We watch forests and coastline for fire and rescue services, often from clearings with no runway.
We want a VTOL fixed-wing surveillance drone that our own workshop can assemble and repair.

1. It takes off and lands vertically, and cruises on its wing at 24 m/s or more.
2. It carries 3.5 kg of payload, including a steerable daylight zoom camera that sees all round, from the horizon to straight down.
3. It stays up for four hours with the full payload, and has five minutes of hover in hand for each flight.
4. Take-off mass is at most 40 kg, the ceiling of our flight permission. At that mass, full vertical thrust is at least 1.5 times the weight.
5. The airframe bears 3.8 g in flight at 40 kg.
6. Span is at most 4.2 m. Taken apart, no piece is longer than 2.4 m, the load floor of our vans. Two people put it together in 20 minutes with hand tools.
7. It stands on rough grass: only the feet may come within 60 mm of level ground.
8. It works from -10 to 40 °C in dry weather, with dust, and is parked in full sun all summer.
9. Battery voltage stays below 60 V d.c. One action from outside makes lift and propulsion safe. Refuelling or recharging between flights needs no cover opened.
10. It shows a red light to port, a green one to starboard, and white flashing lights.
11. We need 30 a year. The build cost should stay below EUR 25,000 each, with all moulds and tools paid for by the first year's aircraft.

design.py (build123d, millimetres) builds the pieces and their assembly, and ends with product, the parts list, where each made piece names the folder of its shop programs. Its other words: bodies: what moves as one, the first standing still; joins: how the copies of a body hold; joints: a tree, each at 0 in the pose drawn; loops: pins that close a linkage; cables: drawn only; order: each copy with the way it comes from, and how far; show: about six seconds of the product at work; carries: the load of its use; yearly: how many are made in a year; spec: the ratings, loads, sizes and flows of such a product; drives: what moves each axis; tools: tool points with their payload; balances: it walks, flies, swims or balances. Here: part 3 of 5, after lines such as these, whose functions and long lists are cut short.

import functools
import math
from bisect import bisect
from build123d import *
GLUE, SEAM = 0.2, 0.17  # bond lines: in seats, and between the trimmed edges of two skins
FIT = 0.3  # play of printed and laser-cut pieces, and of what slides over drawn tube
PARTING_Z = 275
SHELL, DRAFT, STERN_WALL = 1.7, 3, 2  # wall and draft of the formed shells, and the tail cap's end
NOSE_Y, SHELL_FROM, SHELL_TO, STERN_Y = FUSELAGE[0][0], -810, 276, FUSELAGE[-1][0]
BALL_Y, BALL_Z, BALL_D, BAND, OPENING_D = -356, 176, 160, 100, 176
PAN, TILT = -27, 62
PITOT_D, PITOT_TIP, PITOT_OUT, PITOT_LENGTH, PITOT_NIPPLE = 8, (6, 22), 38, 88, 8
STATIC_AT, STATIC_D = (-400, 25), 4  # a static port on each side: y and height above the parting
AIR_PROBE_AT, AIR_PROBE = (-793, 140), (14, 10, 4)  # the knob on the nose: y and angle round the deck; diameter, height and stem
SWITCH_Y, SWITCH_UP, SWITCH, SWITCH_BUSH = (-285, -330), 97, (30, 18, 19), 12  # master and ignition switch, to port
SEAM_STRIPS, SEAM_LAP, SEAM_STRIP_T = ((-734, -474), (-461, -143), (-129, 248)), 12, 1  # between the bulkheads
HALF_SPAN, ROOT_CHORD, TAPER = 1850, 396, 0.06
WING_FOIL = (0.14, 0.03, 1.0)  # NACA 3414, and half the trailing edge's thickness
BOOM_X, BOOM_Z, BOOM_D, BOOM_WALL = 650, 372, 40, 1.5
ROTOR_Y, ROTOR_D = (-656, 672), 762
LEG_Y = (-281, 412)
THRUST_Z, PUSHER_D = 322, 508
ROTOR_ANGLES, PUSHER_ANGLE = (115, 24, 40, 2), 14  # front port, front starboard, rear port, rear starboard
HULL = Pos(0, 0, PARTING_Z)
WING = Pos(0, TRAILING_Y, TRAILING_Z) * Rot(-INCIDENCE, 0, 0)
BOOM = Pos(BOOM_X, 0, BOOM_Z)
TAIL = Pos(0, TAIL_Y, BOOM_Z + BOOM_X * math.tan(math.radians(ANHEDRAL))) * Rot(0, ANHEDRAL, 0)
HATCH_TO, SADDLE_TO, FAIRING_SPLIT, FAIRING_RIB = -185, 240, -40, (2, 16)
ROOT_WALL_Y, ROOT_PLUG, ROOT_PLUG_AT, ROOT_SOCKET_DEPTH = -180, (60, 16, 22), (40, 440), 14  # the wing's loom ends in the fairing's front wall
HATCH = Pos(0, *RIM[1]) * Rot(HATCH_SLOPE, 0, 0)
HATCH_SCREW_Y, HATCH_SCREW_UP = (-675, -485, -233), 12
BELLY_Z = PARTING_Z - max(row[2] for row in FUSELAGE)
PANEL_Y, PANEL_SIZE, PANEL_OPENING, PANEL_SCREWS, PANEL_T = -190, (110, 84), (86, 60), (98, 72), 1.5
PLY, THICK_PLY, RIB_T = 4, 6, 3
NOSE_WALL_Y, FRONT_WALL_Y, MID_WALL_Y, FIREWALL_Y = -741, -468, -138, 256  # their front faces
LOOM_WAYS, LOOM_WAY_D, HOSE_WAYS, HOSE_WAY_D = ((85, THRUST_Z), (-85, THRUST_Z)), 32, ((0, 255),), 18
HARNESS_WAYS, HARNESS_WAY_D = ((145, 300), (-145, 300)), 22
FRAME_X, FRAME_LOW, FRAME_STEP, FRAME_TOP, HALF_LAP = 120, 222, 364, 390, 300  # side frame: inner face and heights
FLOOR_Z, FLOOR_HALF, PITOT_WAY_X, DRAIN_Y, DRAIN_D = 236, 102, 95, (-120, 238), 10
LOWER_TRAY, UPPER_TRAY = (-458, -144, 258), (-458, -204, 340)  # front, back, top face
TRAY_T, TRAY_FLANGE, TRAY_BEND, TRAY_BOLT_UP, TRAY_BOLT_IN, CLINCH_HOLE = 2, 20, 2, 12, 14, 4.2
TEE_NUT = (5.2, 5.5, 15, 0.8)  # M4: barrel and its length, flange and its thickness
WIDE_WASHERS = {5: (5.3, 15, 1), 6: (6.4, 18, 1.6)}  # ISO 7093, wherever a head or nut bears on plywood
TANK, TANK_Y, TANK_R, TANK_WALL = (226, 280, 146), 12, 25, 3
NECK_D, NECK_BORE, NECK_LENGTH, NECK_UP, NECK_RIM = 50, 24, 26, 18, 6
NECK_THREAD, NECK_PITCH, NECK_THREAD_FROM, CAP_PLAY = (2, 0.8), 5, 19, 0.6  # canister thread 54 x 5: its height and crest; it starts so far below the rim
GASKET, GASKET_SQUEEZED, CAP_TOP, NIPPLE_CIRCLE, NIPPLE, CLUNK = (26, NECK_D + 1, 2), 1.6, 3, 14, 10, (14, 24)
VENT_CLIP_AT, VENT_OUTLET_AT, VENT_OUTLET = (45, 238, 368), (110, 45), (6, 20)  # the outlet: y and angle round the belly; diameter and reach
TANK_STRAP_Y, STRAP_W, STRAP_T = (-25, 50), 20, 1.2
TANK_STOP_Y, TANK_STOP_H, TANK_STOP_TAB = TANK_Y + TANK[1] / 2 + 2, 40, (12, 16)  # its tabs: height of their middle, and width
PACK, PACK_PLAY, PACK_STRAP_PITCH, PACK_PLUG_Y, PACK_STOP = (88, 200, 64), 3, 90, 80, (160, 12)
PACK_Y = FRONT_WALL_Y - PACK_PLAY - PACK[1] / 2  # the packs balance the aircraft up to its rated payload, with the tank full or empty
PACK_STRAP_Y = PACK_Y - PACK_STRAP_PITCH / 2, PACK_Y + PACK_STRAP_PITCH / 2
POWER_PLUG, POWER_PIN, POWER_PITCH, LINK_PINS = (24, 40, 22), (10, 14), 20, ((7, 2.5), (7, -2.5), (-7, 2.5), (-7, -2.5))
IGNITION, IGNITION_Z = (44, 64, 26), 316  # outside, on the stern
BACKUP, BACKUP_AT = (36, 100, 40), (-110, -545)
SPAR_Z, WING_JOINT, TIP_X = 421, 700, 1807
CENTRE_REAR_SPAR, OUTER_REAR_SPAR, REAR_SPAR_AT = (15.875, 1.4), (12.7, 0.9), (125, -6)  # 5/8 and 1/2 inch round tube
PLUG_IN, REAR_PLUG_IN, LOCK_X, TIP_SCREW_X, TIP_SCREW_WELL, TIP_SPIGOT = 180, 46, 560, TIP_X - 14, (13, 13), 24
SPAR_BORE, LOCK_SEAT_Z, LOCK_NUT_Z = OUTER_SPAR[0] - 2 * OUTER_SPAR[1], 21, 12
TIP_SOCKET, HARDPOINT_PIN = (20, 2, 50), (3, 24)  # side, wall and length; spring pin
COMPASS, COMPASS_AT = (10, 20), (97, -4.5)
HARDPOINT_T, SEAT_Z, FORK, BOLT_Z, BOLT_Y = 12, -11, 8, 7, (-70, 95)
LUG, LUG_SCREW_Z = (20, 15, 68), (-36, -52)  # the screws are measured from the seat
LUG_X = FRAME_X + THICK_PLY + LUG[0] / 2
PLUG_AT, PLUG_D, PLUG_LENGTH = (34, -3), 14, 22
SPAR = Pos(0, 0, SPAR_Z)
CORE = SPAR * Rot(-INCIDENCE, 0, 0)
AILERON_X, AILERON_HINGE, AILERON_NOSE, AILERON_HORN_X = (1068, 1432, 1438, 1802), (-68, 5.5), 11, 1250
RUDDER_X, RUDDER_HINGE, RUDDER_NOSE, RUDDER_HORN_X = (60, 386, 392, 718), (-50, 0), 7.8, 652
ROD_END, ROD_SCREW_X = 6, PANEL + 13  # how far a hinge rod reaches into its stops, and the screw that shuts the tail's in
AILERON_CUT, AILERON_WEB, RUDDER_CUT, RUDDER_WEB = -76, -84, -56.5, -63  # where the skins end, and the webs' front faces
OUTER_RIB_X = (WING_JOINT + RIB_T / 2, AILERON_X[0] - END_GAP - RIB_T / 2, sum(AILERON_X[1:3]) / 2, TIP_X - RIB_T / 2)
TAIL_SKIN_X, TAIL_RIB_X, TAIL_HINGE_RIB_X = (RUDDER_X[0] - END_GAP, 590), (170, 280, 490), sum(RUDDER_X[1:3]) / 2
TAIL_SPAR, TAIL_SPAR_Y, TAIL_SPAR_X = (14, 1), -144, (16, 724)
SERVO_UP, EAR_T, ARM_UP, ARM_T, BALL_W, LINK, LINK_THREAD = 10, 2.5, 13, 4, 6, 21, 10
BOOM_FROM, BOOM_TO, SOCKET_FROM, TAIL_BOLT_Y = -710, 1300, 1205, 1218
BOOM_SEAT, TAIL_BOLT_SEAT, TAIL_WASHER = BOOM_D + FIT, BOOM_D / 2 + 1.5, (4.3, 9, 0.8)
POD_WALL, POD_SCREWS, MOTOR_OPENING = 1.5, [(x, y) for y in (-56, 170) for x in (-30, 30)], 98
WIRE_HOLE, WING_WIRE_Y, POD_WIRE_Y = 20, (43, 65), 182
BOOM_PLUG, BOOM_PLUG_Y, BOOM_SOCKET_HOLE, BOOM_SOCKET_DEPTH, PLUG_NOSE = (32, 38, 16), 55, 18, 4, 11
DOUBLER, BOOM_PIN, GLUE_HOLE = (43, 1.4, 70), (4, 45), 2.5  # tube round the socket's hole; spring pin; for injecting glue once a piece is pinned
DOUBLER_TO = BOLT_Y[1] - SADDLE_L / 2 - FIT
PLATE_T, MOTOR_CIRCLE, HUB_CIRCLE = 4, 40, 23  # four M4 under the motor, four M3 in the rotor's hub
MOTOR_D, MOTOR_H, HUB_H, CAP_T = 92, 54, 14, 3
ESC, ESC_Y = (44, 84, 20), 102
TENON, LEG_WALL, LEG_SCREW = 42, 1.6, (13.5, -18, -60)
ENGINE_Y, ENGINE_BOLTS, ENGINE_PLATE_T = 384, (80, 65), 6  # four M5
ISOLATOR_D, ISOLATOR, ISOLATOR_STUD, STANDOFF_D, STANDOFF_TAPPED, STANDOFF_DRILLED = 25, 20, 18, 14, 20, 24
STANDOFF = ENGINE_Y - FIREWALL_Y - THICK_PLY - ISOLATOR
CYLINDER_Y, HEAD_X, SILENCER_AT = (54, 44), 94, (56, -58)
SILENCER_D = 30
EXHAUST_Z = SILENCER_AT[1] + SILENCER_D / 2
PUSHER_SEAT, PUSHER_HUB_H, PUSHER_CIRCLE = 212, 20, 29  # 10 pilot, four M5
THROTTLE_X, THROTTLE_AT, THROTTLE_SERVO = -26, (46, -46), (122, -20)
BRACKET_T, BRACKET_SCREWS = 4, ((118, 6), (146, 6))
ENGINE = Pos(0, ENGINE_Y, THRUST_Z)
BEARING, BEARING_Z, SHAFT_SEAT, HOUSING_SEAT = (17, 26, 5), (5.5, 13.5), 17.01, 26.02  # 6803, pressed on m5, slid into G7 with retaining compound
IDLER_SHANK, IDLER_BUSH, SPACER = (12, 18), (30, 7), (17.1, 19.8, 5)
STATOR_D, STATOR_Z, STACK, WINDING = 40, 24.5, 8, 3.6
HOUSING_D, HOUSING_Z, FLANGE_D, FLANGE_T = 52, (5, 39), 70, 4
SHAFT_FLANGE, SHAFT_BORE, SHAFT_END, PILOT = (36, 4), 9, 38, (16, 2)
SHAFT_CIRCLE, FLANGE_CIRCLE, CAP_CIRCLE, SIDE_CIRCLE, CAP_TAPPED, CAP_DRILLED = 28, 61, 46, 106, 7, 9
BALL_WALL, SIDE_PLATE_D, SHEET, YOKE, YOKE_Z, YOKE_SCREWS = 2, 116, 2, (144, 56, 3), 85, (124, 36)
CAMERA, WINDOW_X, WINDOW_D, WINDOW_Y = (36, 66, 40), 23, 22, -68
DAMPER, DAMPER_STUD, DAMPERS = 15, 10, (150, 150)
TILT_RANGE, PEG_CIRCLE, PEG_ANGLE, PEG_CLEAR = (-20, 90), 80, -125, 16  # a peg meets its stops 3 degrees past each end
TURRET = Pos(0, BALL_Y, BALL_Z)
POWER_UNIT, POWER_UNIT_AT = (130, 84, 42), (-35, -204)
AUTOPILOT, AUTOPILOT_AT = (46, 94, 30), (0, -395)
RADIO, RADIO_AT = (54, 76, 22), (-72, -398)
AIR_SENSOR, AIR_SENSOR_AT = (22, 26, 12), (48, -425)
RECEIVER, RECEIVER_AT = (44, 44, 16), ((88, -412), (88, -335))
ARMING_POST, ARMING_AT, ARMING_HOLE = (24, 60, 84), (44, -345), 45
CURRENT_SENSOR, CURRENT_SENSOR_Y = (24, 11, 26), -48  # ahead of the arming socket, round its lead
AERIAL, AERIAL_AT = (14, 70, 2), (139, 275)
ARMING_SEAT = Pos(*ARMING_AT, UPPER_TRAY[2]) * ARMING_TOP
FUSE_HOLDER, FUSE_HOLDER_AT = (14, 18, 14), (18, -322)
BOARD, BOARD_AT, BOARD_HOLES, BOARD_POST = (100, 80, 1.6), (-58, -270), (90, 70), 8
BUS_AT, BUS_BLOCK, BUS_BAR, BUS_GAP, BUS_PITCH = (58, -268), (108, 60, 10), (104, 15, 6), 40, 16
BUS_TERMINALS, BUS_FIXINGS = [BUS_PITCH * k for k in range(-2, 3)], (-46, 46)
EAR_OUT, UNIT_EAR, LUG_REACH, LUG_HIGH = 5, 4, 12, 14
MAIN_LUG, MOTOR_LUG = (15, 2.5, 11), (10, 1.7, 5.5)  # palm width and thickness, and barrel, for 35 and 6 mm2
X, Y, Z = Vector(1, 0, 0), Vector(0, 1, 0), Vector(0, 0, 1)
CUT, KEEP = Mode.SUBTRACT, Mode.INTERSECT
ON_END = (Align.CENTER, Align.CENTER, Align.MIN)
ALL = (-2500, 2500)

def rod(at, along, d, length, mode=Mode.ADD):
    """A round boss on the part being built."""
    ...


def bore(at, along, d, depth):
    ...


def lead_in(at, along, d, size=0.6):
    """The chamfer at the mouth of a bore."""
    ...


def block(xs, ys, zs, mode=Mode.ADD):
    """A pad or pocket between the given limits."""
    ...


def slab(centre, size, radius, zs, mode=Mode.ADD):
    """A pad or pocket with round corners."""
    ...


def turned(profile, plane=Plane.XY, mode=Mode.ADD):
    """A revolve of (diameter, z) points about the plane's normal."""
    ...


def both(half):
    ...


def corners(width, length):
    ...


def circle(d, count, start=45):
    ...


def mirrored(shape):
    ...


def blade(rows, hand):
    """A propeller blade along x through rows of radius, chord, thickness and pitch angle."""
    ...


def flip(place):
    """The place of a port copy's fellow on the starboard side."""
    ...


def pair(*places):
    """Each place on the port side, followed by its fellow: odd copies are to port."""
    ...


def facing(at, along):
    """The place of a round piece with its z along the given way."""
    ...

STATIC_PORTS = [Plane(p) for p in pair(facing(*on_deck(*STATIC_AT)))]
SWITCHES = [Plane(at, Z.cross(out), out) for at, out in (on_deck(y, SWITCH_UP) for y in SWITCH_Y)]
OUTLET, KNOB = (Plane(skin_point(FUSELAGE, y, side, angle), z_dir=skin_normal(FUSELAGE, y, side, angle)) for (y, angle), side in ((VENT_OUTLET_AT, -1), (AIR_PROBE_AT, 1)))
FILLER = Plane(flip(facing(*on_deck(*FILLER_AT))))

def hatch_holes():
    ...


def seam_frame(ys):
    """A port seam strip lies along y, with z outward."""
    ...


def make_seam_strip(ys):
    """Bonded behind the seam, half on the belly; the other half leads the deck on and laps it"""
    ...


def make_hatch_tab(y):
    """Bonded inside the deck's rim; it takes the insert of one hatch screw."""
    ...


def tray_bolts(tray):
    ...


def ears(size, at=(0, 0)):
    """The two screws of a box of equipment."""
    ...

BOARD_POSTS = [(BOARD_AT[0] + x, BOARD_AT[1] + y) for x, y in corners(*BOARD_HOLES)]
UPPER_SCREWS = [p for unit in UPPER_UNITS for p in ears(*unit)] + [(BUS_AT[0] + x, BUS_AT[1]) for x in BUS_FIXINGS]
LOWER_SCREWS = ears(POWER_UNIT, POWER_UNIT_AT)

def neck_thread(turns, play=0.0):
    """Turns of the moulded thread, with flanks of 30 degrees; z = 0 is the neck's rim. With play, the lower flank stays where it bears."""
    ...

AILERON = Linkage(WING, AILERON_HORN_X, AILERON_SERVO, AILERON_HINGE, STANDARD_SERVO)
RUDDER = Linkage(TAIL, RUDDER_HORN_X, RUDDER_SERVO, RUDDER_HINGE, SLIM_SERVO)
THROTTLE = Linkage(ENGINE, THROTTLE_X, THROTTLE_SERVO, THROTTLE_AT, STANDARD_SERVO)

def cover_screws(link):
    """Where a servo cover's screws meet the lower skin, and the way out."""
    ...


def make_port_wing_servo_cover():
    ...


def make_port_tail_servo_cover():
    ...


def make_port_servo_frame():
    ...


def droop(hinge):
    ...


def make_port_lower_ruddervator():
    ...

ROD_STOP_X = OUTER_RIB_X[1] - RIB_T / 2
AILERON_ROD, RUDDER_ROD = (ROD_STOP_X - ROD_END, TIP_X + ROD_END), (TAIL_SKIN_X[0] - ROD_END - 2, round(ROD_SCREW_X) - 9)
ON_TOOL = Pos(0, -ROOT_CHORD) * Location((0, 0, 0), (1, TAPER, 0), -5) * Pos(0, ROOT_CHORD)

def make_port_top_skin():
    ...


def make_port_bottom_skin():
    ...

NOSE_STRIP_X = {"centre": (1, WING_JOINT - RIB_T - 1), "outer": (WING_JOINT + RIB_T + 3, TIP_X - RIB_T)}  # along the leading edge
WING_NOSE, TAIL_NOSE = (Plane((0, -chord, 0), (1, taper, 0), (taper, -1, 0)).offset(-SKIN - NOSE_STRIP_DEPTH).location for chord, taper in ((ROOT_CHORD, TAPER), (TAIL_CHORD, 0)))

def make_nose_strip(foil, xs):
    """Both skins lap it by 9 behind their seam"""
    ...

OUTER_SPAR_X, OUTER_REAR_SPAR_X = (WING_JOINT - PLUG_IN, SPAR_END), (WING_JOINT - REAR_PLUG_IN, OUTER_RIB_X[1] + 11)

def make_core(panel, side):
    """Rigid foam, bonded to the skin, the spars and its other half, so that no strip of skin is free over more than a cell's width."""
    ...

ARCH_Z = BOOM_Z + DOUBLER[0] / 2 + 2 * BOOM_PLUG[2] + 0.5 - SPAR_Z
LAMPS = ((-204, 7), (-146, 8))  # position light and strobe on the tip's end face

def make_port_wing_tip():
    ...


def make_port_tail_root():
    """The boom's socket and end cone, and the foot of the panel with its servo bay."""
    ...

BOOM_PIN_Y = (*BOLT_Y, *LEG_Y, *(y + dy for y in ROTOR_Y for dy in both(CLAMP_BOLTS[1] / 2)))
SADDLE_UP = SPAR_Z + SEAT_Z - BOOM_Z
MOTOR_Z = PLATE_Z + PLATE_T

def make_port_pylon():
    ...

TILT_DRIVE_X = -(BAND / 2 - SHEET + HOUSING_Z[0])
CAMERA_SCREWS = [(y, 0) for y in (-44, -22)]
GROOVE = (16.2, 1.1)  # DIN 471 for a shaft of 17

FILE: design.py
def make_ball_shell():
    """The band that tilts; as drawn here it looks forward."""
    with BuildPart() as ball:
        Sphere(BALL_D / 2, rotation=(0, 90, 0))
        with BuildPart(mode=CUT):  # the room inside, less the rim, bosses and window tube
            Sphere(BALL_D / 2 - BALL_WALL, rotation=(0, 90, 0))
            block((SHEET + 2 - BAND / 2, BAND / 2 - BALL_WALL), ALL, ALL, KEEP)
            bore((BAND / 2, 0, 0), -X, IDLER_BUSH[0] + 5, IDLER_BUSH[1] + 1)
            bore((WINDOW_X, WINDOW_Y + 2, 0), -Y, WINDOW_D + 5, 30)
            for y, z in CAMERA_SCREWS:
                bore((WINDOW_X + CAMERA[0] / 2, y, z), X, 10, 20)
            for y, z in circle(SIDE_CIRCLE, 4):
                bore((-BAND / 2, y, z), X, 8, 12)
        block(both(BAND / 2), ALL, ALL, KEEP)
        bore((-BAND / 2, 0, 0), X, SIDE_PLATE_D + FIT, SHEET)
        bore((-BAND / 2, 0, 0), X, SIDE_CIRCLE - 10, 6)
        bore((BAND / 2, 0, 0), -X, IDLER_BUSH[0] + FIT, IDLER_BUSH[1])
        bore((BAND / 2, 0, 0), -X, BEARING[1], 10)
        lead_in((BAND / 2, 0, 0), -X, IDLER_BUSH[0] + FIT, 0.5)
        rod((BAND / 2 - 4, *circle(PEG_CIRCLE, 1, PEG_ANGLE)[0]), X, 18, 4)
        rod((BAND / 2, *circle(PEG_CIRCLE, 1, PEG_ANGLE)[0]), X, 8, 6)  # stop peg
        bore((WINDOW_X, WINDOW_Y, 0), -Y, WINDOW_D + GLUE, 30)
        bore((WINDOW_X, WINDOW_Y, 0), Y, WINDOW_D - 3, 5)
        for y, z in CAMERA_SCREWS:
            bore((BAND / 2, y, z), -X, 3.4, 20)
            bore((BAND / 2, y, z), -X, 6.5, 4)
        for y, z in circle(SIDE_CIRCLE, 4):
            bore((-BAND / 2, y, z), X, 2.3, 12)
    return ball.part


def make_ball_side_plate():
    with BuildPart() as plate:
        with BuildSketch():
            Circle(SIDE_PLATE_D / 2)
            Circle(SHAFT_FLANGE[0] / 2 + 1.5, mode=CUT)
            with Locations(circle(FLANGE_CIRCLE, 4) + circle(SIDE_CIRCLE, 4)):
                Circle(1.7, mode=CUT)
        extrude(amount=SHEET)
    return plate.part


# ---------------------------------------------------------------- handed pieces

def make_port_front_hatch_tab():
    return make_hatch_tab(HATCH_SCREW_Y[0])


def make_port_middle_hatch_tab():
    return make_hatch_tab(HATCH_SCREW_Y[1])


def make_port_rear_hatch_tab():
    return make_hatch_tab(HATCH_SCREW_Y[2])


def make_port_front_seam_strip():
    return make_seam_strip(SEAM_STRIPS[0])


def make_port_middle_seam_strip():
    return make_seam_strip(SEAM_STRIPS[1])


def make_port_rear_seam_strip():
    return make_seam_strip(SEAM_STRIPS[2])


def make_port_centre_nose_strip():
    return make_nose_strip(WING_FOIL, NOSE_STRIP_X["centre"])


def make_port_outer_nose_strip():
    return make_nose_strip(WING_FOIL, NOSE_STRIP_X["outer"])


def make_port_top_core():
    return make_core("outer", 1)


def make_port_bottom_core():
    return make_core("outer", -1)


def make_starboard_front_seam_strip():
    return mirrored(make_port_front_seam_strip())


def make_starboard_middle_seam_strip():
    return mirrored(make_port_middle_seam_strip())


def make_starboard_rear_seam_strip():
    return mirrored(make_port_rear_seam_strip())


def make_starboard_centre_nose_strip():
    return mirrored(make_port_centre_nose_strip())


def make_starboard_outer_nose_strip():
    return mirrored(make_port_outer_nose_strip())


def make_starboard_top_core():
    return mirrored(make_port_top_core())


def make_starboard_bottom_core():
    return mirrored(make_port_bottom_core())


def make_starboard_front_hatch_tab():
    return mirrored(make_port_front_hatch_tab())


def make_starboard_middle_hatch_tab():
    return mirrored(make_port_middle_hatch_tab())


def make_starboard_rear_hatch_tab():
    return mirrored(make_port_rear_hatch_tab())


def make_starboard_top_skin():
    return mirrored(make_port_top_skin())


def make_starboard_bottom_skin():
    return mirrored(make_port_bottom_skin())


def make_starboard_wing_tip():
    return mirrored(make_port_wing_tip())


def make_starboard_servo_frame():
    return mirrored(make_port_servo_frame())


def make_starboard_wing_servo_cover():
    return mirrored(make_port_wing_servo_cover())


def make_starboard_pylon():
    return mirrored(make_port_pylon())


def make_starboard_tail_root():
    return mirrored(make_port_tail_root())


def make_starboard_tail_servo_cover():
    return mirrored(make_port_tail_servo_cover())


def make_starboard_lower_ruddervator():
    return mirrored(make_port_lower_ruddervator())


# ---------------------------------------------------------------- bought units

LIFT_BLADE = ((16, 24, 9, 6), (45, 32, 8, 18), (85, 50, 7, 22), (140, 64, 6, 17), (220, 58, 5, 11), (300, 44, 3.6, 8), (355, 29, 2.6, 6.5), (ROTOR_D / 2, 12, 1.4, 6))
PUSHER_BLADE = ((19, 22, 12, 14), (50, 30, 10, 38), (100, 40, 7, 31), (160, 38, 5, 21), (220, 28, 3, 15.5), (PUSHER_D / 2, 14, 1.5, 13.5))


def propeller(rows, hand, hub, bolts, bolt_d):
    with BuildPart() as prop:
        Cylinder(hub[0] / 2, hub[1])
        with PolarLocations(0, 2):
            add(blade(rows, hand))
        Cylinder(5.05, hub[1], mode=CUT)
        with Locations(circle(bolts, 4)):
            Cylinder(bolt_d / 2, hub[1], mode=CUT)
    return prop.part


def make_lift_rotor(hand):
    """30 x 10; hand 1 turns anticlockwise, seen from above."""
    return propeller(LIFT_BLADE, hand, (46, HUB_H), HUB_CIRCLE, 3.2)


def make_pusher_propeller():
    return propeller(PUSHER_BLADE, 1, (48, PUSHER_HUB_H), PUSHER_CIRCLE, 5.2)


def hub_washer(d, bolts, bolt_d):
    with BuildPart() as washer:
        with BuildSketch():
            Circle(d / 2)
            Circle(5.1, mode=CUT)
            with Locations(circle(bolts, 4)):
                Circle(bolt_d / 2, mode=CUT)
        extrude(amount=CAP_T)
    return washer.part


def make_rotor_washer():
    return hub_washer(36, HUB_CIRCLE, 3.4)


def make_pusher_washer():
    return hub_washer(44, PUSHER_CIRCLE, 5.5)


def make_lift_motor_stator():
    with BuildPart() as stator:
        turned([(15.1, 0), (56, 0), (56, 8), (32, 8), (32, 12), (80, 12), (80, 32), (15.1, 32)])
        with Locations((0, 0, 22)), PolarLocations(34, 18):
            Box(16, 3, 20, mode=CUT)
        for x, y in circle(MOTOR_CIRCLE, 4):
            bore((x, y, 0), Z, 4, 8)
    return stator.part


def make_lift_motor_bell():
    with BuildPart() as bell:
        turned([(0, 1), (15, 1), (15, 32.1), (22, 32.1), (22, 38), (81, 36), (81, 9), (MOTOR_D, 9), (MOTOR_D, 39), (MOTOR_D - 6, 42), (34, 45), (34, MOTOR_H),
                (10, MOTOR_H), (10, MOTOR_H + 9), (9, MOTOR_H + 10), (0, MOTOR_H + 10)])
        for x, y in circle(58, 6):
            bore((x, y, 30), Z, 17, 20)
        for x, y in circle(HUB_CIRCLE, 4):
            bore((x, y, MOTOR_H), -Z, 3, 11)
    return bell.part


def make_unit(size):
    """A box of equipment with two ears and a socket on each side."""
    w, l, h = size
    with BuildPart() as unit:
        slab((0, 0), (w, l), 3, (0, h))
        chamfer(unit.edges().group_by(Axis.Z)[-1], 1)
        slab((0, 0), (12, l + 4 * EAR_OUT), 3, (0, UNIT_EAR))
        for x, y in ears(size):
            bore((x, y, 0), Z, 3.4, UNIT_EAR)
        for s in (-1, 1):
            block(both(w / 2 - 5), (s * l / 2, s * (l / 2 - 2)), (h / 2 - 2, h - 3), CUT)
        if size in (ESC, POWER_UNIT, RADIO):
            with Locations((0, 0, h)), GridLocations(6, 1, int(w / 6) - 1, 1):
                Box(3, l - 14, 6, mode=CUT)  # cooling fins
        if size == POWER_UNIT:
            turned([(20, h - 10), (48, h - 10), (48, h), (20, h)], mode=CUT)  # its fan
    return unit.part


def power_pins(at, across, mode):
    for s in both(POWER_PITCH / 2):
        rod(Vector(at) + across * s, -Z, *POWER_PIN, mode)


def make_arming_socket():
    with BuildPart() as socket:
        add(make_unit(POWER_PLUG))
        power_pins((0, 0, POWER_PLUG[2]), Y, CUT)
        for x, y in LINK_PINS:
            bore((x, y, POWER_PLUG[2]), -Z, 2.5, 8)
    return socket.part


def make_pack_plug():
    with BuildPart() as plug:
        slab((0, 0), POWER_PLUG[:2], 6, (0, POWER_PLUG[2]))
        power_pins((0, 0, 0), Y, Mode.ADD)
    return plug.part


def make_arming_plug():
    """Beside the fuse link it bridges the charger's lead and the ignition's. Its cap covers the hole in the hatch, and its eye takes a lanyard."""
    top = POWER_PLUG[2]
    with BuildPart() as plug:
        add(make_pack_plug())
        for x, y in LINK_PINS:
            rod((x, y, 0), -Z, 2.5, 8)
        turned([(0, top), (ARMING_HOLE + 8, top), (ARMING_HOLE + 8, top + 1), (ARMING_HOLE, top + 3), (0, top + 3)])
        slab((0, 0), (5, 26), 2, (top, top + 11))
        bore((-5, 0, top + 6), X, 4, 10)
    return plug.part


def make_pack(size):
    with BuildPart() as pack:
        Box(*size, align=ON_END)
        fillet(pack.edges().filter_by(Axis.Y), 4)
    return pack.part


def make_lift_battery():
    with BuildPart() as pack:
        add(make_pack(PACK))
        power_pins((0, PACK_PLUG_Y, PACK[2]), X, CUT)
    return pack.part


def make_pitot_probe():
    with BuildPart() as probe:
        d, length = PITOT_TIP
        turned([(0, 8), (2, 8), (2, 0), (3, 0), (d, 3), (d, length), (PITOT_D, length + 3), (PITOT_D, PITOT_LENGTH), (0, PITOT_LENGTH)])
        rod((0, 0, PITOT_LENGTH), Z, 2.5, PITOT_NIPPLE)
        bore((0, 0, 0), Z, 1.5, PITOT_LENGTH + PITOT_NIPPLE)
    return probe.part


def make_air_probe():
    d, high, stem = AIR_PROBE
    with BuildPart() as probe:
        Cone(d / 2, d / 2 - 2, high, align=ON_END)
        fillet(probe.edges().sort_by(Axis.Z)[-1], 4)
        rod((0, 0, 0), -Z, stem, 8)
    return probe.part


def make_static_port():
    inside = -SHELL - GLUE
    return make_round((1, 0), (STATIC_D, 0), (STATIC_D, inside), (12, inside), (12, -4), (2.5, -4), (2.5, -12), (1, -12))


def make_switch():
    """Its lever is pulled out before it can be thrown; it stands at on."""
    inside = -SHELL - GLUE
    with BuildPart() as switch:
        slab((0, 0), SWITCH[:2], 2, (inside - SWITCH[2], inside - 1))
        rod((0, 0, inside - 1), Z, 16, 1.1)
        rod((0, 0, inside), Z, SWITCH_BUSH, 9 - inside)
        turned([(0, 0), (3, 0), (3, 7), (5.5, 8), (5.5, 16), (4, 18), (0, 18)], Plane((0, 0, 6), z_dir=Z.rotate(Axis.Y, 10)))
        for x, y in corners(20, 10):
            block((x - 0.4, x + 0.4), (y - 3, y + 3), (inside - SWITCH[2] - 6, inside - SWITCH[2]))
    return switch.part


def make_current_sensor():
    with BuildPart() as sensor:
        slab((0, 0), CURRENT_SENSOR[:2], 2, (0, CURRENT_SENSOR[2]))
        bore((0, -10, 14), Y, 13, 20)
    return sensor.part


def make_aerial():
    with BuildPart() as aerial:
        slab((0, 0), AERIAL[:2], 2, (0, AERIAL[2]))
    return aerial.part


def make_spring_pin(d, length):
    """ISO 13337, as it sits in its hole."""
    with BuildPart() as pin:
        turned([(0.75 * d, 0), (d - 0.4, 0), (d, -0.6), (d, 0.6 - length), (d - 0.4, -length), (0.75 * d, -length)])
        block(both(0.15), (0, d), ALL, CUT)
    return pin.part


def make_tee_nut():
    barrel, length, flange, thick = TEE_NUT
    return make_round((4, -length), (barrel, -length), (barrel, 0), (flange, 0), (flange, thick), (4, thick))


def make_strap(width, height, under, radius):
    """Drawn tight round a load that stands on z = 0, and under the floor that carries it."""
    with BuildPart() as strap:
        with BuildSketch(Plane.XZ):
            for grow, mode in ((STRAP_T, Mode.ADD), (0, CUT)):
                with BuildSketch(mode=mode) as loop:
                    with Locations((0, (height - under) / 2)):
                        Rectangle(width + 2 * grow, height + under + 2 * grow)
                    fillet(loop.vertices().group_by(Axis.Y)[-1], radius + grow)
        extrude(amount=STRAP_W / 2, both=True)
    return strap.part

def make_engine():
    """Opposed twin two-stroke with its carburettor and the alternator's stator."""
    along_crank = Plane((0, 0, 0), z_dir=Y)
    y, z = THROTTLE_AT
    with BuildPart() as engine:
        with BuildSketch(Plane.XZ):
            for s in (-1, 1):
                SlotCenterToCenter(math.hypot(*ENGINE_BOLTS), 18, rotation=s * math.degrees(math.atan2(*ENGINE_BOLTS[::-1])))
            with Locations(corners(*ENGINE_BOLTS)):
                Circle(2.75, mode=CUT)
        extrude(amount=-ENGINE_PLATE_T)
        turned([(0, 0), (50, 0), (50, 12), (60, 18), (60, 80), (46, 98), (38, 166), (83, 166), (83, 182), (0, 182)], along_crank)
        for s, cylinder_y in zip((1, -1), CYLINDER_Y):
            fins = [p for x in range(46, HEAD_X - 5, 6) for p in ((42, x), (64, x), (64, x + 2.5), (42, x + 2.5))]
            turned([(0, 0), (42, 0), *fins, (42, HEAD_X - 3), (36, HEAD_X), (12, HEAD_X), (12, HEAD_X + 12), (0, HEAD_X + 12)], Plane((0, cylinder_y, 0), z_dir=X * s))
            block((s * 46, s * 66.5), (cylinder_y - 20, cylinder_y + 20), (EXHAUST_Z, 0))  # exhaust flange
            for dy in both(14):
                bore((s * SILENCER_AT[0], cylinder_y + dy, EXHAUST_Z), Z, 4, 12)
        block(both(16), (y - 17, y + 17), (z - 16, -20))  # carburettor
        rod((0, y, z - 16), -Z, 24, 8)  # intake stub, M24 x 1.5
        rod((8, y - 17, z), -Y, 4, 8)  # fuel nipple
        bore((-16, y, z), X, 6.1, 12)
        for by, bz in BRACKET_SCREWS:
            rod((THROTTLE.ears_x, by, bz), X, 10, -THROTTLE.ears_x)
            bore((THROTTLE.ears_x, by, bz), X, 4, 10)
        bore((0, 182, 0), -Y, 15.1, 66)
    return engine.part


def make_crankshaft():
    """With the alternator's bell and the propeller hub."""
    with BuildPart() as crank:
        turned([(0, 116.1), (15, 116.1), (15, 182.1), (24, 182.1), (24, 184), (85, 184), (85, 167), (92, 167), (92, 186), (84, 190), (32, 193), (32, PUSHER_SEAT - 16),
                (44, PUSHER_SEAT - 14), (44, PUSHER_SEAT), (10, PUSHER_SEAT), (10, PUSHER_SEAT + 24), (8, PUSHER_SEAT + 25), (0, PUSHER_SEAT + 25)])
        for x, y in circle(PUSHER_CIRCLE, 4):
            bore((x, y, PUSHER_SEAT), -Z, 5, 14)
    return crank.part


def make_silencer():
    """It blows downward, clear of the throttle servo."""
    d = SILENCER_D
    with BuildPart() as silencer:
        turned([(0, -36), (d - 7, -36), (d - 1, -32), (d - 1, 56), (d - 7, 60), (0, 60)], Plane((0, 0, 0), z_dir=Y))
        block(both(9), both(20), both(d / 2))
        rod((0, 44, 0), -Z, 14, 26)
        bore((0, 44, 0), -Z, 11, 26)
        for y in both(14):
            bore((0, y, -d / 2), Z, 4.5, d)
    return silencer.part


def make_air_filter():
    return make_round((24, 0), (36, 0), (42, 4), (42, 20), (36, 28), (20, 34), (0, 34), (0, 8), (24, 8))


def make_plug_cap():
    with BuildPart() as cap:
        turned([(11.6, 0), (20, 0), (20, 14), (16, 17), (0, 17), (0, 12), (11.6, 12)])
        rod((0, -7, 10), -Y, 11, 30)
    return cap.part


def make_servo(servo):
    length, width, deep, span, pitch, across, _ = servo
    middle = (length - width) / 2
    with BuildPart() as case:
        slab((0, middle), (width, length), 1.5, (-deep, SERVO_UP))
        slab((0, middle), (width - 1, span), 1.5, (0, EAR_T))
        rod((0, 0, SERVO_UP), Z, 13, 1.6)
        bore((0, 0, 2), Z, 6, 20)
        for x, y in corners(across, pitch):
            bore((x, middle + y, 0), Z, 3.2, EAR_T)  # eyelets for M3
    return case.part


def make_arm(reach, shaft):
    """An output shaft with its arm, tapped M3; the origin is in the middle of the arm's hub."""
    with BuildPart() as arm:
        with BuildSketch():
            Circle(5.5)
            Polygon((-5.4, 0), (5.4, 0), (3.9, reach), (-3.9, reach), align=None)
            with Locations((0, reach)):
                Circle(4)
                Circle(1.5, mode=CUT)
        extrude(amount=ARM_T / 2, both=True)
        rod((0, 0, 0), -Z, 5.9, shaft)
    return arm.part


def make_ball_link():
    with BuildPart() as link:
        Cylinder(5, 4.4)
        rod((0, 4, 0), Y, 4.4, 4)
        rod((0, 8, 0), Y, 5.4, LINK - 8)
        Sphere(3.85, mode=CUT)
        bore((0, LINK, 0), -Y, 3, LINK_THREAD)
    return link.part


def make_link_ball():
    with BuildPart() as ball:
        Sphere(3.8)
        Box(10, 10, BALL_W, mode=KEEP)
        Cylinder(1.55, BALL_W, mode=CUT)
    return ball.part


def make_round(*profile):
    with BuildPart() as piece:
        turned(profile)
    return piece.part


def make_ring(inside, outside, height):
    return make_round((inside, 0), (outside, 0), (outside, height), (inside, height))


def rubber_mount(d, height, thread_d, stud):
    return make_round((0, -stud), (thread_d, -stud), (thread_d, 0), (d, 0), (d, height), (thread_d, height), (thread_d, height + stud), (0, height + stud))


def make_engine_isolator():
    return rubber_mount(ISOLATOR_D, ISOLATOR, 6, ISOLATOR_STUD)


def make_turret_damper():
    return rubber_mount(DAMPER, DAMPER, 4, DAMPER_STUD)


def make_tank_cap():
    """A screw ring, which is wired, draws the nipple plate down on the gasket; each nipple has a barb inside and outside. Both are drawn as one"""
    top, skirt, inside = GASKET_SQUEEZED + CAP_TOP, -NECK_THREAD_FROM - 2, NECK_D + 2 * CAP_PLAY
    with BuildPart() as cap:
        turned([(0, GASKET_SQUEEZED), (inside, GASKET_SQUEEZED), (inside, skirt), (NECK_D + 9, skirt), (NECK_D + 9, top - 1), (NECK_D + 7, top), (0, top)])
        for turn in neck_thread(range(-1, 3), CAP_PLAY):
            add(turn, mode=CUT)
        for x, y in circle(NIPPLE_CIRCLE, 3, -90):
            rod((x, y, -NIPPLE), Z, 4, top + 2 * NIPPLE)
            bore((x, y, -NIPPLE), Z, 2.5, top + 2 * NIPPLE)
    return cap.part


def make_fuel_pickup():
    d, length = CLUNK
    return make_round((0, 0), (d - 2, 0), (d, 1), (d, length), (4, length), (4, length + NIPPLE), (0, length + NIPPLE))


def make_vent_outlet():
    (d, reach), inside = VENT_OUTLET, -SHELL - 0.4
    return make_round((3, reach), (d, reach), (d, inside), (12, inside), (12, -16), (4, -16), (4, -16 - NIPPLE), (3, -16 - NIPPLE))


def make_filler_valve():
    return make_round((3, -22), (4, -22), (4, -10), (12, -10), (12, 0), (18, 0), (17, 3), (3, 3))


def make_grommet(d, wall=THICK_PLY):
    return make_round((d - 5, 2), (d + 4, 2), (d + 6, 0), (d - GLUE, 0), (d - GLUE, -wall), (d - 2, -wall - 2), (d - 5, -wall - 2))


def make_module_plug():
    return make_round((0, -PLUG_LENGTH), (PLUG_D, -PLUG_LENGTH), (PLUG_D, 0), (9, 0), (9, 7), (7, 8), (0, 8))


def make_module_socket():
    return make_round((0, -PLUG_LENGTH), (PLUG_D, -PLUG_LENGTH), (PLUG_D, 0), (9.2, 0), (9.2, -9), (0, -9))


def plug_nose(size, z, play, mode):
    """The keyed nose of a plug with power and signal contacts, or its room in the socket."""
    with BuildSketch(Plane.XY.offset(z)) as nose:
        Rectangle(size[0] - 4 + play, size[1] - 4 + play)
        chamfer(nose.vertices().group_by(Axis.Y)[-1], 3)
    extrude(nose.sketch, -PLUG_NOSE, mode=mode)


def make_boom_socket():
    with BuildPart() as socket:
        slab((0, 0), BOOM_PLUG[:2], 2, (0, BOOM_PLUG[2]))
        plug_nose(BOOM_PLUG, BOOM_PLUG[2], 0.6, CUT)
        chamfer(socket.faces().sort_by(Axis.Z)[-1].inner_wires()[0].edges(), 0.8)
        rod((0, 0, 0), -Z, BOOM_SOCKET_HOLE - GLUE, BOOM_SOCKET_DEPTH)
    return socket.part


def make_boom_plug():
    """Under the hardpoint; it mates as the boom is bolted on."""
    with BuildPart() as plug:
        slab((0, 0), BOOM_PLUG[:2], 2, (-BOOM_PLUG[2], 0))
        plug_nose(BOOM_PLUG, -BOOM_PLUG[2], 0, Mode.ADD)
    return plug.part


def make_root_socket():
    with BuildPart() as socket:
        slab((0, 0), ROOT_PLUG[:2], 2, (-ROOT_SOCKET_DEPTH, 0))
        slab((0, 0), [s + 6 for s in ROOT_PLUG[:2]], 2, (-2, 0))
        plug_nose(ROOT_PLUG, 0, 0, CUT)
    return socket.part


def make_root_plug():
    with BuildPart() as plug:
        slab((0, 0), ROOT_PLUG[:2], 2, (0, ROOT_PLUG[2]))
        plug_nose(ROOT_PLUG, 0, 0.04, Mode.ADD)  # its sprung contacts grip
    return plug.part


def make_slip_ring():
    return make_round((9, 0), (22, 0), (22, 20), (0, 20), (0, 16), (9, 16))


def make_slip_ring_rotor():
    return make_round((0, -14), (8.9, -14), (8.9, 15.9), (0, 15.9))


def make_lamp():
    with BuildPart() as lamp:
        for z, length, width in ((0, 52, 16), (9, 46, 14), (16, 32, 10), (20, 12, 4)):
            with BuildSketch(Plane.XY.offset(z)):
                Ellipse(length / 2, width / 2, rotation=90)
        loft()
        rod((0, 0, 0), -Z, 8, 6)
    return lamp.part


def make_torque_motor_stator():
    return make_round((25.5, 0), (27, 0), (27, -WINDING), (36, -WINDING), (36, 0), (STATOR_D, 0), (STATOR_D, STACK), (36, STACK),
                      (36, STACK + WINDING), (27, STACK + WINDING), (27, STACK), (25.5, STACK))


def make_drive_board():
    with BuildPart() as board:
        turned([(12, 0), (HOUSING_D, 0), (HOUSING_D, 1.6), (12, 1.6)])
        with Locations((0, 0, 2.1)), PolarLocations(15.5, 6):
            Box(5, 5, 1)
        for x, y in circle(CAP_CIRCLE, 3, 90):
            bore((x, y, 0), Z, 2.7, 1.6)
    return board.part


def make_circlip():
    """DIN 471, 17 x 1."""
    r, lug, gap = GROOVE[0] / 2, 3.8, 3.3
    with BuildPart() as clip:
        with BuildSketch():
            with Locations((0, 0.5)):
                Circle(r + 1.8)
            Rectangle(gap + 6.8, r + lug, align=(Align.CENTER, Align.MAX))
            Circle(r + lug, mode=KEEP)
            Circle(r, mode=CUT)
            Rectangle(gap, 2 * r, align=(Align.CENTER, Align.MAX), mode=CUT)
            with Locations([(x, -9.6) for x in both(3.35)]):
                Circle(0.85, mode=CUT)
        extrude(amount=1)
    return clip.part


def make_camera():
    with BuildPart() as camera:
        block(both(CAMERA[0] / 2), (-52, CAMERA[1] - 52), both(CAMERA[2] / 2))
        rod((0, -52, 0), -Y, 26, 13)
        bore((0, -65, 0), Y, 18, 2)
        for y, z in CAMERA_SCREWS:
            bore((CAMERA[0] / 2, y, z), -X, 3, 7)
    return camera.part


def make_cable_lug(palm, thick, barrel):
    with BuildPart() as lug:
        rod((0, 0, 0), Z, palm, thick)
        block(both(barrel / 2 - 0.5), (0, LUG_REACH), (0, thick))
        rod((0, LUG_REACH, 0), Z, barrel, LUG_HIGH)
        bore((0, 0, 0), Z, 6.4, thick)
    return lug.part


# Across flats, height of the hexagon, whole height
NUTS = {"ISO4032 M3": (5.5, 2.4, 2.4), "ISO10511 M4": (7, 3.2, 5), "ISO7040 M6": (10, 5.2, 7), "ISO4035 M12x1": (18, 6, 6)}


@functools.cache
def make_fastener(name):
    kind, size = name.split()
    d, length = (*map(float, size.lstrip("M").split("x")), 0)[:2]
    with BuildPart() as piece:
        if kind == "ROD":
            rod((0, 0, 0), -Z, d, length)
        elif kind == "INSERT":
            turned([(d, 0), (d + 1, 0), (d + 1, -length), (d, -length)])
        elif kind == "CLINCH":
            turned([(d, -0.9), (CLINCH_HOLE, -0.9), (CLINCH_HOLE, 0), (6.3, 0), (6.3, 1.5), (d, 1.5)])
        elif kind == "STANDOFF":
            add(make_ring(d, CLINCH_HOLE, length))
        elif kind == "ISO7089":
            add(make_ring(*TAIL_WASHER))
        elif name in NUTS:
            flats, hexagon, high = NUTS[name]
            with BuildSketch():
                RegularPolygon(flats / 2, 6, major_radius=False)
            extrude(amount=hexagon)
            rod((0, 0, 0), Z, 0.92 * flats, high)
            bore((0, 0, 0), Z, d, high)
        else:
            head, high = {"ISO4762": (1.5 * d + (1 if d > 2.5 else 0.75), d), "ISO7380": (1.9 * d, 0.55 * d), "TAPPING": (1.9 * d, 0.83 * d)}[kind]
            crown, side = {"ISO4762": (0.9, 0.9), "ISO7380": (0.65, 0.25), "TAPPING": (0.65, 0.58)}[kind]
            tip, taper = (0.2 * d, 0.8 * d) if kind == "TAPPING" else (0.77 * d, 0.12 * d)
            turned([(0, -length), (tip, -length), (d, taper - length), (d, 0), (head, 0), (head, side * high), (crown * head, high), (0, high)])
            with BuildSketch(Plane.XY.offset(high)):
                RegularPolygon(0.35 * d, 6, major_radius=False)
            extrude(amount=-high / 2, mode=CUT)
    return piece.part


# ---------------------------------------------------------------- where each copy stands

ALONG_X, UPRIGHT, OVER = Plane.YZ.location, Rot(90, 0, 0), Rot(0, 180, 0)
PANNED = TURRET * Rot(0, 0, PAN)
TILTED = PANNED * Rot(TILT, 0, 0)
PAN_DRIVE, TILT_DRIVE = Pos(0, 0, YOKE_Z + YOKE[2]), Pos(TILT_DRIVE_X, 0, 0) * ALONG_X
HOUSINGS, SHAFTS = (TURRET * PAN_DRIVE, TILTED * TILT_DRIVE), (PANNED * PAN_DRIVE, PANNED * TILT_DRIVE)
IDLER = Pos(BAND / 2 - BEARING[2], 0, 0) * ALONG_X
MOTORS = pair(*(BOOM * Pos(0, y, 0) for y in ROTOR_Y))
BELLS = [m * Pos(0, 0, MOTOR_Z) * Rot(0, 0, angle) for m, angle in zip(MOTORS, ROTOR_ANGLES)]
CRANK = ENGINE * Rot(0, -PUSHER_ANGLE, 0) * Rot(-90, 0, 0)
UPPER_DECK, LOWER_DECK = Pos(0, 0, UPPER_TRAY[2]), Pos(0, 0, LOWER_TRAY[2])
BARS = [UPPER_DECK * Pos(BUS_AT[0], BUS_AT[1] + y, BUS_BLOCK[2]) for y in both(BUS_GAP / 2)]
TANK_MIDDLE = Vector(0, TANK_Y, FLOOR_Z + TANK[2] / 2)
TANK_MOUTH = TANK_MIDDLE + (0, TANK[1] / 2 + NECK_LENGTH, NECK_UP)
SIDES, TAB_NAMES, RIB_NAMES = ("Port", "Starboard"), ("front hatch tab", "middle hatch tab", "rear hatch tab"), [f"Wing rib {c}" for c in "EFHKM"]
STRIP_NAMES, NOSE_STRIP_NAMES = ("front seam strip", "middle seam strip", "rear seam strip"), ("centre nose strip", "outer nose strip")
RIB_X = dict(zip(RIB_NAMES, (WING_JOINT - RIB_T / 2, *OUTER_RIB_X)))
STERN_FACE = Pos(0, STERN_Y, IGNITION_Z) * Rot(-90, 0, 0)


def each(frames, *places):
    return [frame * place for frame in frames for place in places]


def heads(points, z, up=1):
    """Screws at the given points, their heads on the face at z."""
    return [facing((x, y, z), Z * up) for x, y in points]


def turned_pair(place):
    """For a piece that serves on the other side when it is turned over."""
    return [place, flip(place) * OVER]


def linked(places):
    """The same places in all five linkages: both ailerons, both ruddervators, the throttle."""
    port = [[link.frame * p for p in places(link)] for link in (AILERON, RUDDER, THROTTLE)]
    return [*port[0], *map(flip, port[0]), *port[1], *map(flip, port[1]), *port[2]]


def flap_place(frame, xs, hinge):
    return frame * Pos(sum(xs) / 2, *hinge) * Rot(-droop(hinge), 0, 0)


HANDED = {**dict.fromkeys(TAB_NAMES, HULL), **{name: HULL * seam_frame(ys)[0] for name, ys in zip(STRIP_NAMES, SEAM_STRIPS)},
          **dict.fromkeys(NOSE_STRIP_NAMES, WING * WING_NOSE), **dict.fromkeys(("top core", "bottom core"), CORE),
          **dict.fromkeys(("top skin", "wing tip", "servo frame", "wing servo cover"), WING), "bottom skin": WING * ON_TOOL.inverse(),
          "pylon": BOOM, "tail root": TAIL, "tail servo cover": TAIL, "lower ruddervator": flap_place(TAIL, RUDDER_X[2:], RUDDER_HINGE)}
SERVOS, SERVO_ARMS = linked(lambda k: [k.frame.inverse() * k.seat]), linked(lambda k: [Plane(k.axle, -Y, X).location])
EAR_SCREWS = linked(lambda k: [facing(p + X * EAR_T, X) for p in k.ear_holes])
AT = {
    **{f"{side} {name}": [place] for name, frame in HANDED.items() for side, place in zip(SIDES, pair(frame))},
    # fuselage
    **dict.fromkeys(("Belly shell", "Deck shell", "Nose cap", "Tail cap", "Front wing fairing", "Rear wing fairing"), [HULL]),
    **dict.fromkeys(("Hatch", "Hatch rim seal", "Hatch end seal"), [HULL * HATCH]),
    "Hatch screw": [HULL * HATCH * hole.location for hole in hatch_holes()],
    "Hatch insert": [HULL * HATCH * hole.offset(-SHELL - GLUE).location for hole in hatch_holes()],
    "Belly panel": [Pos(0, PANEL_Y, BELLY_Z - PANEL_T)],
    "Panel frame": [Pos(0, PANEL_Y, BELLY_Z + SHELL + GLUE)],
    "Panel screw": each([Pos(0, PANEL_Y)], *heads(corners(*PANEL_SCREWS), BELLY_Z - PANEL_T, -1)),
    "Pitot probe": [Pos(0, NOSE_Y - PITOT_OUT, PARTING_Z) * Rot(-90, 0, 0)],
    "Static port": [HULL * p.location for p in STATIC_PORTS],
    "Air probe": [HULL * KNOB.location],
    **dict.fromkeys(("Switch", "Switch nut"), [HULL * p.location for p in SWITCHES]),
    "Aerial": pair(Pos(AERIAL_AT[0], FRONT_WALL_Y, AERIAL_AT[1]) * UPRIGHT),
    "Nose bulkhead": [Pos(0, NOSE_WALL_Y + PLY) * UPRIGHT],
    "Front bulkhead": [Pos(0, FRONT_WALL_Y + PLY) * UPRIGHT],
    **dict.fromkeys(("Mid bulkhead", "Bay seal"), [Pos(0, MID_WALL_Y + PLY) * UPRIGHT]),
    "Firewall": [Pos(0, FIREWALL_Y + THICK_PLY) * UPRIGHT],
    "Side frame": pair(Pos(FRAME_X + THICK_PLY / 2, 0)),
    "Tank floor": [Pos(0, 0, FLOOR_Z - PLY)],
    "Battery floor": [Pos(0, PACK_Y, FLOOR_Z - PLY)],
    "Tank stop": [Pos(0, TANK_STOP_Y + PLY, FLOOR_Z) * UPRIGHT],
    "Vent clip": [Pos(VENT_CLIP_AT)],
    "Pack stop": [Pos(0, PACK_Y - (PACK[1] + PACK_STOP[1]) / 2 - PACK_PLAY, FLOOR_Z)],
    "Lower tray": [LOWER_DECK * Pos(0, BALL_Y)],
    "Upper tray": [UPPER_DECK * Pos(0, BALL_Y)],
    "Tray screw": pair(*(facing((FRAME_X - TRAY_T, y, z), -X) for tray in (LOWER_TRAY, UPPER_TRAY) for y, z in tray_bolts(tray))),
    "Tray nut": pair(*(facing((FRAME_X + THICK_PLY, y, z), X) for tray in (LOWER_TRAY, UPPER_TRAY) for y, z in tray_bolts(tray))),
    "Wing lug": pair(*(SPAR * Pos(LUG_X, y, SEAT_Z) for y in BOLT_Y)),
    "Lug washer": (SEATS := pair(*(SPAR * facing((FRAME_X, y, SEAT_Z + z), -X) for y in BOLT_Y for z in LUG_SCREW_Z))),
    "Lug screw": each(SEATS, Pos(0, 0, WIDE_WASHERS[5][2])),
    # fuel, packs and equipment
    "Fuel tank": [Pos(TANK_MIDDLE)],
    **dict.fromkeys(("Tank cap", "Cap gasket"), [Pos(TANK_MOUTH) * Rot(-90, 0, 0)]),
    "Fuel pick-up": [facing((0, TANK_Y, FLOOR_Z + TANK_WALL + CLUNK[0] / 2), Y)],
    "Vent outlet": [HULL * OUTLET.location],
    "Filler valve": [HULL * FILLER.location],
    "Filler nut": [HULL * FILLER.location * Pos(0, 0, -SHELL - GLUE) * OVER],
    "Loom grommet": [facing((x, FIREWALL_Y, z), -Y) for x, z in LOOM_WAYS],
    "Hose grommet": [facing((x, FIREWALL_Y, z), -Y) for x, z in HOSE_WAYS],
    "Harness grommet": [facing((x, MID_WALL_Y, z), -Y) for x, z in HARNESS_WAYS],
    "Tank strap": [Pos(0, y, FLOOR_Z) for y in TANK_STRAP_Y],
    "Lift battery": pair(Pos(PACK[0] / 2, PACK_Y, FLOOR_Z)),
    "Pack plug": pair(Pos(PACK[0] / 2, PACK_Y + PACK_PLUG_Y, FLOOR_Z + PACK[2]) * Rot(0, 0, 90)),
    "Battery strap": [Pos(0, y, FLOOR_Z) for y in PACK_STRAP_Y],
    "Ignition unit": [STERN_FACE],
    "Ignition screw": each([STERN_FACE], *heads(ears(IGNITION), UNIT_EAR)),
    **dict.fromkeys(("Backup battery", "Backup strap"), [Pos(*BACKUP_AT, FLOOR_Z)]),
    "Power unit": [LOWER_DECK * Pos(*POWER_UNIT_AT)],
    "Autopilot": [UPPER_DECK * Pos(*AUTOPILOT_AT)],
    "Radio": [UPPER_DECK * Pos(*RADIO_AT)],
    "Airspeed sensor": [UPPER_DECK * Pos(*AIR_SENSOR_AT)],
    "Satellite receiver": [UPPER_DECK * Pos(*at) for at in RECEIVER_AT],
    "Charge fuse": [UPPER_DECK * Pos(*FUSE_HOLDER_AT)],
    "Arming post": [UPPER_DECK * Pos(*ARMING_AT)],
    "Arming socket": [ARMING_SEAT],
    "Current sensor": [ARMING_SEAT * Pos(0, CURRENT_SENSOR_Y)],
    "Arming screw": each([ARMING_SEAT], *heads(ears(POWER_PLUG), UNIT_EAR)),
    "Arming plug": [ARMING_SEAT * Pos(0, 0, POWER_PLUG[2])],
    "Clinch nut": each([LOWER_DECK], *heads(LOWER_SCREWS, -TRAY_T, -1)) + each([UPPER_DECK], *heads(UPPER_SCREWS, -TRAY_T, -1)),
    "Equipment screw": each([LOWER_DECK], *heads(LOWER_SCREWS, UNIT_EAR)) + each([UPPER_DECK], *heads(UPPER_SCREWS, UNIT_EAR)),
    "Avionics board": [UPPER_DECK * Pos(*BOARD_AT, BOARD_POST)],
    "Board post": each([UPPER_DECK], *heads(BOARD_POSTS, -TRAY_T)),
    "Board screw": each([UPPER_DECK], *heads(BOARD_POSTS, BOARD_POST + BOARD[2])),
    "Bus block": [UPPER_DECK * Pos(*BUS_AT)],
    "Bus bar": BARS,
    "Bus bar screw": each(BARS, *heads([(x, 0) for x in BUS_FIXINGS], BUS_BAR[2])),
    "Main lug": each(BARS, Pos(0, 0, BUS_BAR[2])),
    "Cable lug": each(BARS, *(Pos(x, 0, BUS_BAR[2]) for x in BUS_TERMINALS if x)),
    "Terminal screw": each(BARS, *(Pos(x, 0, BUS_BAR[2] + (MOTOR_LUG if x else MAIN_LUG)[1]) for x in BUS_TERMINALS)),
    # engine
    "Engine isolator": [facing((x, FIREWALL_Y + THICK_PLY, THRUST_Z + z), Y) for x, z in corners(*ENGINE_BOLTS)],
    "Isolator washer": (SEATS := [facing((x, FIREWALL_Y, THRUST_Z + z), -Y) for x, z in corners(*ENGINE_BOLTS)]),
    "Isolator nut": each(SEATS, Pos(0, 0, WIDE_WASHERS[6][2])),
    "Engine standoff": [ENGINE * Pos(x, -STANDOFF, z) * Rot(-90, 0, 0) for x, z in corners(*ENGINE_BOLTS)],
    "Engine screw": [ENGINE * facing((x, ENGINE_PLATE_T, z), Y) for x, z in corners(*ENGINE_BOLTS)],
    "Engine": [ENGINE],
    "Crankshaft": [CRANK],
    "Throttle arm": [ENGINE * Plane(THROTTLE.hinge, Y, -X).location],
    "Silencer": (SILENCERS := [ENGINE * Pos(s * SILENCER_AT[0], y, SILENCER_AT[1]) for s, y in zip((1, -1), CYLINDER_Y)]),
    "Silencer screw": each(SILENCERS, *heads([(0, y) for y in both(14)], -SILENCER_D / 2, -1)),
    "Plug cap": [ENGINE * Pos(s * HEAD_X, y, 0) * Rot(0, 90 * s, 0) for s, y in zip((1, -1), CYLINDER_Y)],
    "Air filter": [ENGINE * facing((0, THROTTLE_AT[0], THROTTLE_AT[1] - 16), -Z)],
    "Throttle bracket": [ENGINE * Pos(THROTTLE.ears_x, 0)],
    "Bracket screw": [ENGINE * facing((THROTTLE.ears_x - BRACKET_T, y, z), -X) for y, z in BRACKET_SCREWS],
    "Pusher propeller": [CRANK * Pos(0, 0, PUSHER_SEAT + PUSHER_HUB_H / 2) * OVER],
    "Pusher washer": [CRANK * Pos(0, 0, PUSHER_SEAT + PUSHER_HUB_H)],
    "Pusher screw": each([CRANK], *heads(circle(PUSHER_CIRCLE, 4), PUSHER_SEAT + PUSHER_HUB_H + CAP_T)),
    # wing
    **dict.fromkeys(("Centre top skin", "Centre bottom skin"), [WING]),
    **dict.fromkeys(("Centre top core", "Centre bottom core"), [CORE]),
    **dict.fromkeys(("Root socket", "Root plug"), pair(Pos(ROOT_PLUG_AT[0], ROOT_WALL_Y - FAIRING_RIB[0] / 2 - 2, ROOT_PLUG_AT[1]) * UPRIGHT)),
    **{name: pair(SPAR * Pos(x, 0)) for name, x in RIB_X.items()},
    "Centre spar": [SPAR * Pos(-WING_JOINT, 0) * ALONG_X],
    "Centre rear spar": [SPAR * Pos(-WING_JOINT, *REAR_SPAR_AT) * ALONG_X],
    **dict.fromkeys(("Outer spar", "Spar plug"), pair(SPAR * Pos(OUTER_SPAR_X[0], 0) * ALONG_X)),
    "Outer rear spar": pair(SPAR * Pos(OUTER_REAR_SPAR_X[0], *REAR_SPAR_AT) * ALONG_X),
    "Hardpoint": pair(SPAR * Pos(LUG_X, 0), SPAR * Pos(BOOM_X, 0)),
    "Wing bolt": pair(*(SPAR * Pos(x, y, BOLT_Z) for x in (LUG_X, BOOM_X) for y in BOLT_Y)),
    "Hardpoint pin": pair(*(SPAR * Pos(x, REAR_SPAR_AT[0], BOLT_Z) for x in (LUG_X, BOOM_X))),
    "Bolt seat": pair(SPAR * Pos(LOCK_X, 0)),
    "Spar bolt": pair(SPAR * Pos(LOCK_X, 0, LOCK_SEAT_Z)),
    "Spar nut": pair(SPAR * Pos(LOCK_X, 0, LOCK_NUT_Z) * OVER),
    "Tip socket": pair(CORE * Pos(TIP_X, 0) * ALONG_X),
    "Tip screw": pair(CORE * Pos(TIP_SCREW_X, 0, TIP_SOCKET[0] / 2)),
    "Compass": pair(SPAR * facing((TIP_X, *COMPASS_AT), -X)),
    "Rod stop": pair(WING * facing((ROD_STOP_X, *AILERON_HINGE), -X)),
    "Aileron web": turned_pair(WING * Pos(0, AILERON_WEB + RIB_T / 2) * UPRIGHT),
    "Inner aileron": pair(flap_place(WING, AILERON_X[:2], AILERON_HINGE)),
    "Outer aileron": turned_pair(flap_place(WING, AILERON_X[2:], AILERON_HINGE) * OVER),
    "Aileron hinge rod": pair(WING * Pos(AILERON_ROD[0], *AILERON_HINGE) * ALONG_X),
    "Red lamp": [WING * Pos(HALF_SPAN, *LAMPS[0]) * Rot(0, 90, 0)],
    "Green lamp": [flip(WING * Pos(HALF_SPAN, *LAMPS[0]) * Rot(0, 90, 0))],
    "Strobe lamp": pair(WING * Pos(HALF_SPAN, *LAMPS[1]) * Rot(0, 90, 0)),
    "Module plug": pair(SPAR * facing((WING_JOINT, *PLUG_AT), X), BOOM * facing((0, BOOM_TO, 0), Y)),
    "Module socket": pair(SPAR * facing((WING_JOINT, *PLUG_AT), -X), BOOM * facing((0, BOOM_TO, 0), -Y)),
    # tail
    "Tail apex": [Pos(TAIL.position)],
    "Tail skin": pair(*(TAIL * Pos(sum(TAIL_SKIN_X) / 2, 0) * turn for turn in (Pos(), OVER))),
    "Tail spar": pair(TAIL * Pos(TAIL_SPAR_X[0], TAIL_SPAR_Y) * ALONG_X),
    "Tail nose strip": [TAIL * TAIL_NOSE, flip(TAIL * TAIL_NOSE) * Rot(0, 0, 180)],
    "Tail rib": pair(*(TAIL * Pos(x, 0) for x in TAIL_RIB_X)),
    "Tail hinge rib": pair(TAIL * Pos(TAIL_HINGE_RIB_X, 0)),
    "Tail web": turned_pair(TAIL * Pos(0, RUDDER_WEB + RIB_T / 2) * UPRIGHT),
    "Upper ruddervator": turned_pair(flap_place(TAIL, RUDDER_X[:2], RUDDER_HINGE)),
    "Tail hinge rod": pair(TAIL * Pos(RUDDER_ROD[0], *RUDDER_HINGE) * ALONG_X),
    **dict.fromkeys(("Rod screw", "Rod insert"), pair(TAIL * facing((ROD_SCREW_X, *RUDDER_HINGE), X))),
    "Tail washer": (SEATS := pair(*(BOOM * facing((0, TAIL_BOLT_Y, s * TAIL_BOLT_SEAT), Z * s) for s in (1, -1)))),
    "Tail bolt": each(SEATS[:2], Pos(0, 0, TAIL_WASHER[2])),
    "Tail nut": each(SEATS[2:], Pos(0, 0, TAIL_WASHER[2])),
    # servos and pushrods
    "Servo": SERVOS[:2] + SERVOS[4:], "Servo arm": SERVO_ARMS[:2] + SERVO_ARMS[4:],
    "Tail servo": SERVOS[2:4], "Tail servo arm": SERVO_ARMS[2:4],
    "Servo screw": EAR_SCREWS[:16], "Throttle servo screw": EAR_SCREWS[16:],
    "Cover screw": linked(lambda k: [facing(*screw) for screw in cover_screws(k)] if k is not THROTTLE else []),
    "Ball link": linked(lambda k: [Plane(ball, k.way.cross(X) * s, X).location for ball, s in zip(k.balls, (1, -1))]),
    "Pushrod nut": linked(lambda k: [Plane(ball + k.way * s * LINK, k.way.cross(X), k.way * s).location for ball, s in zip(k.balls, (1, -1))]),
    "Link ball": linked(lambda k: [facing(ball, X) for ball in k.balls]),
    "Link screw": linked(lambda k: [facing(ball - X * BALL_W / 2, -X) for ball in k.balls]),
    "Horn insert": linked(lambda k: [facing(k.balls[1] + X * BALL_W / 2, -X)])[:4],
    "Aileron pushrod": (PUSHRODS := linked(lambda k: [facing((k.balls[0] + k.balls[1] + k.way * k.rod_length) / 2, k.way)]))[:2],
    "Tail pushrod": PUSHRODS[2:4], "Throttle pushrod": PUSHRODS[4:],
    # booms
    "Boom": pair(BOOM),
    "Boom bung": pair(BOOM * Pos(0, BOOM_TO) * UPRIGHT),
    "Boom doubler": pair(BOOM * Pos(0, DOUBLER_TO) * UPRIGHT),
    "Boom socket": pair(BOOM * Pos(0, BOOM_PLUG_Y, DOUBLER[0] / 2)),
    "Boom plug": pair(SPAR * Pos(BOOM_X, BOOM_PLUG_Y, ARCH_Z)),
    "Boom pin": pair(*(BOOM * facing((BOOM_PIN[1] / 2, y, 0), X) for y in BOOM_PIN_Y)),
    "Boom grommet": each(MOTORS, Pos(0, POD_WIRE_Y, BOOM_D / 2)),
    "Boom saddle": pair(*(BOOM * Pos(0, y, SADDLE_UP) for y in BOLT_Y)),
    **dict.fromkeys(("Leg root", "Leg"), (LEGS := pair(*(BOOM * Pos(0, y) for y in LEG_Y)))),
    "Leg screw": each(LEGS, *pair(facing(LEG_SCREW, X))),
    "Foot pad": each(LEGS, Pos(0, 0, -BOOM_Z)),
    **dict.fromkeys(("Front pod top", "Front pod bottom"), MOTORS[:2]),
    **dict.fromkeys(("Rear pod top", "Rear pod bottom"), MOTORS[2:]),
    "Pod screw": each(MOTORS, *heads(POD_SCREWS, -4, -1)),
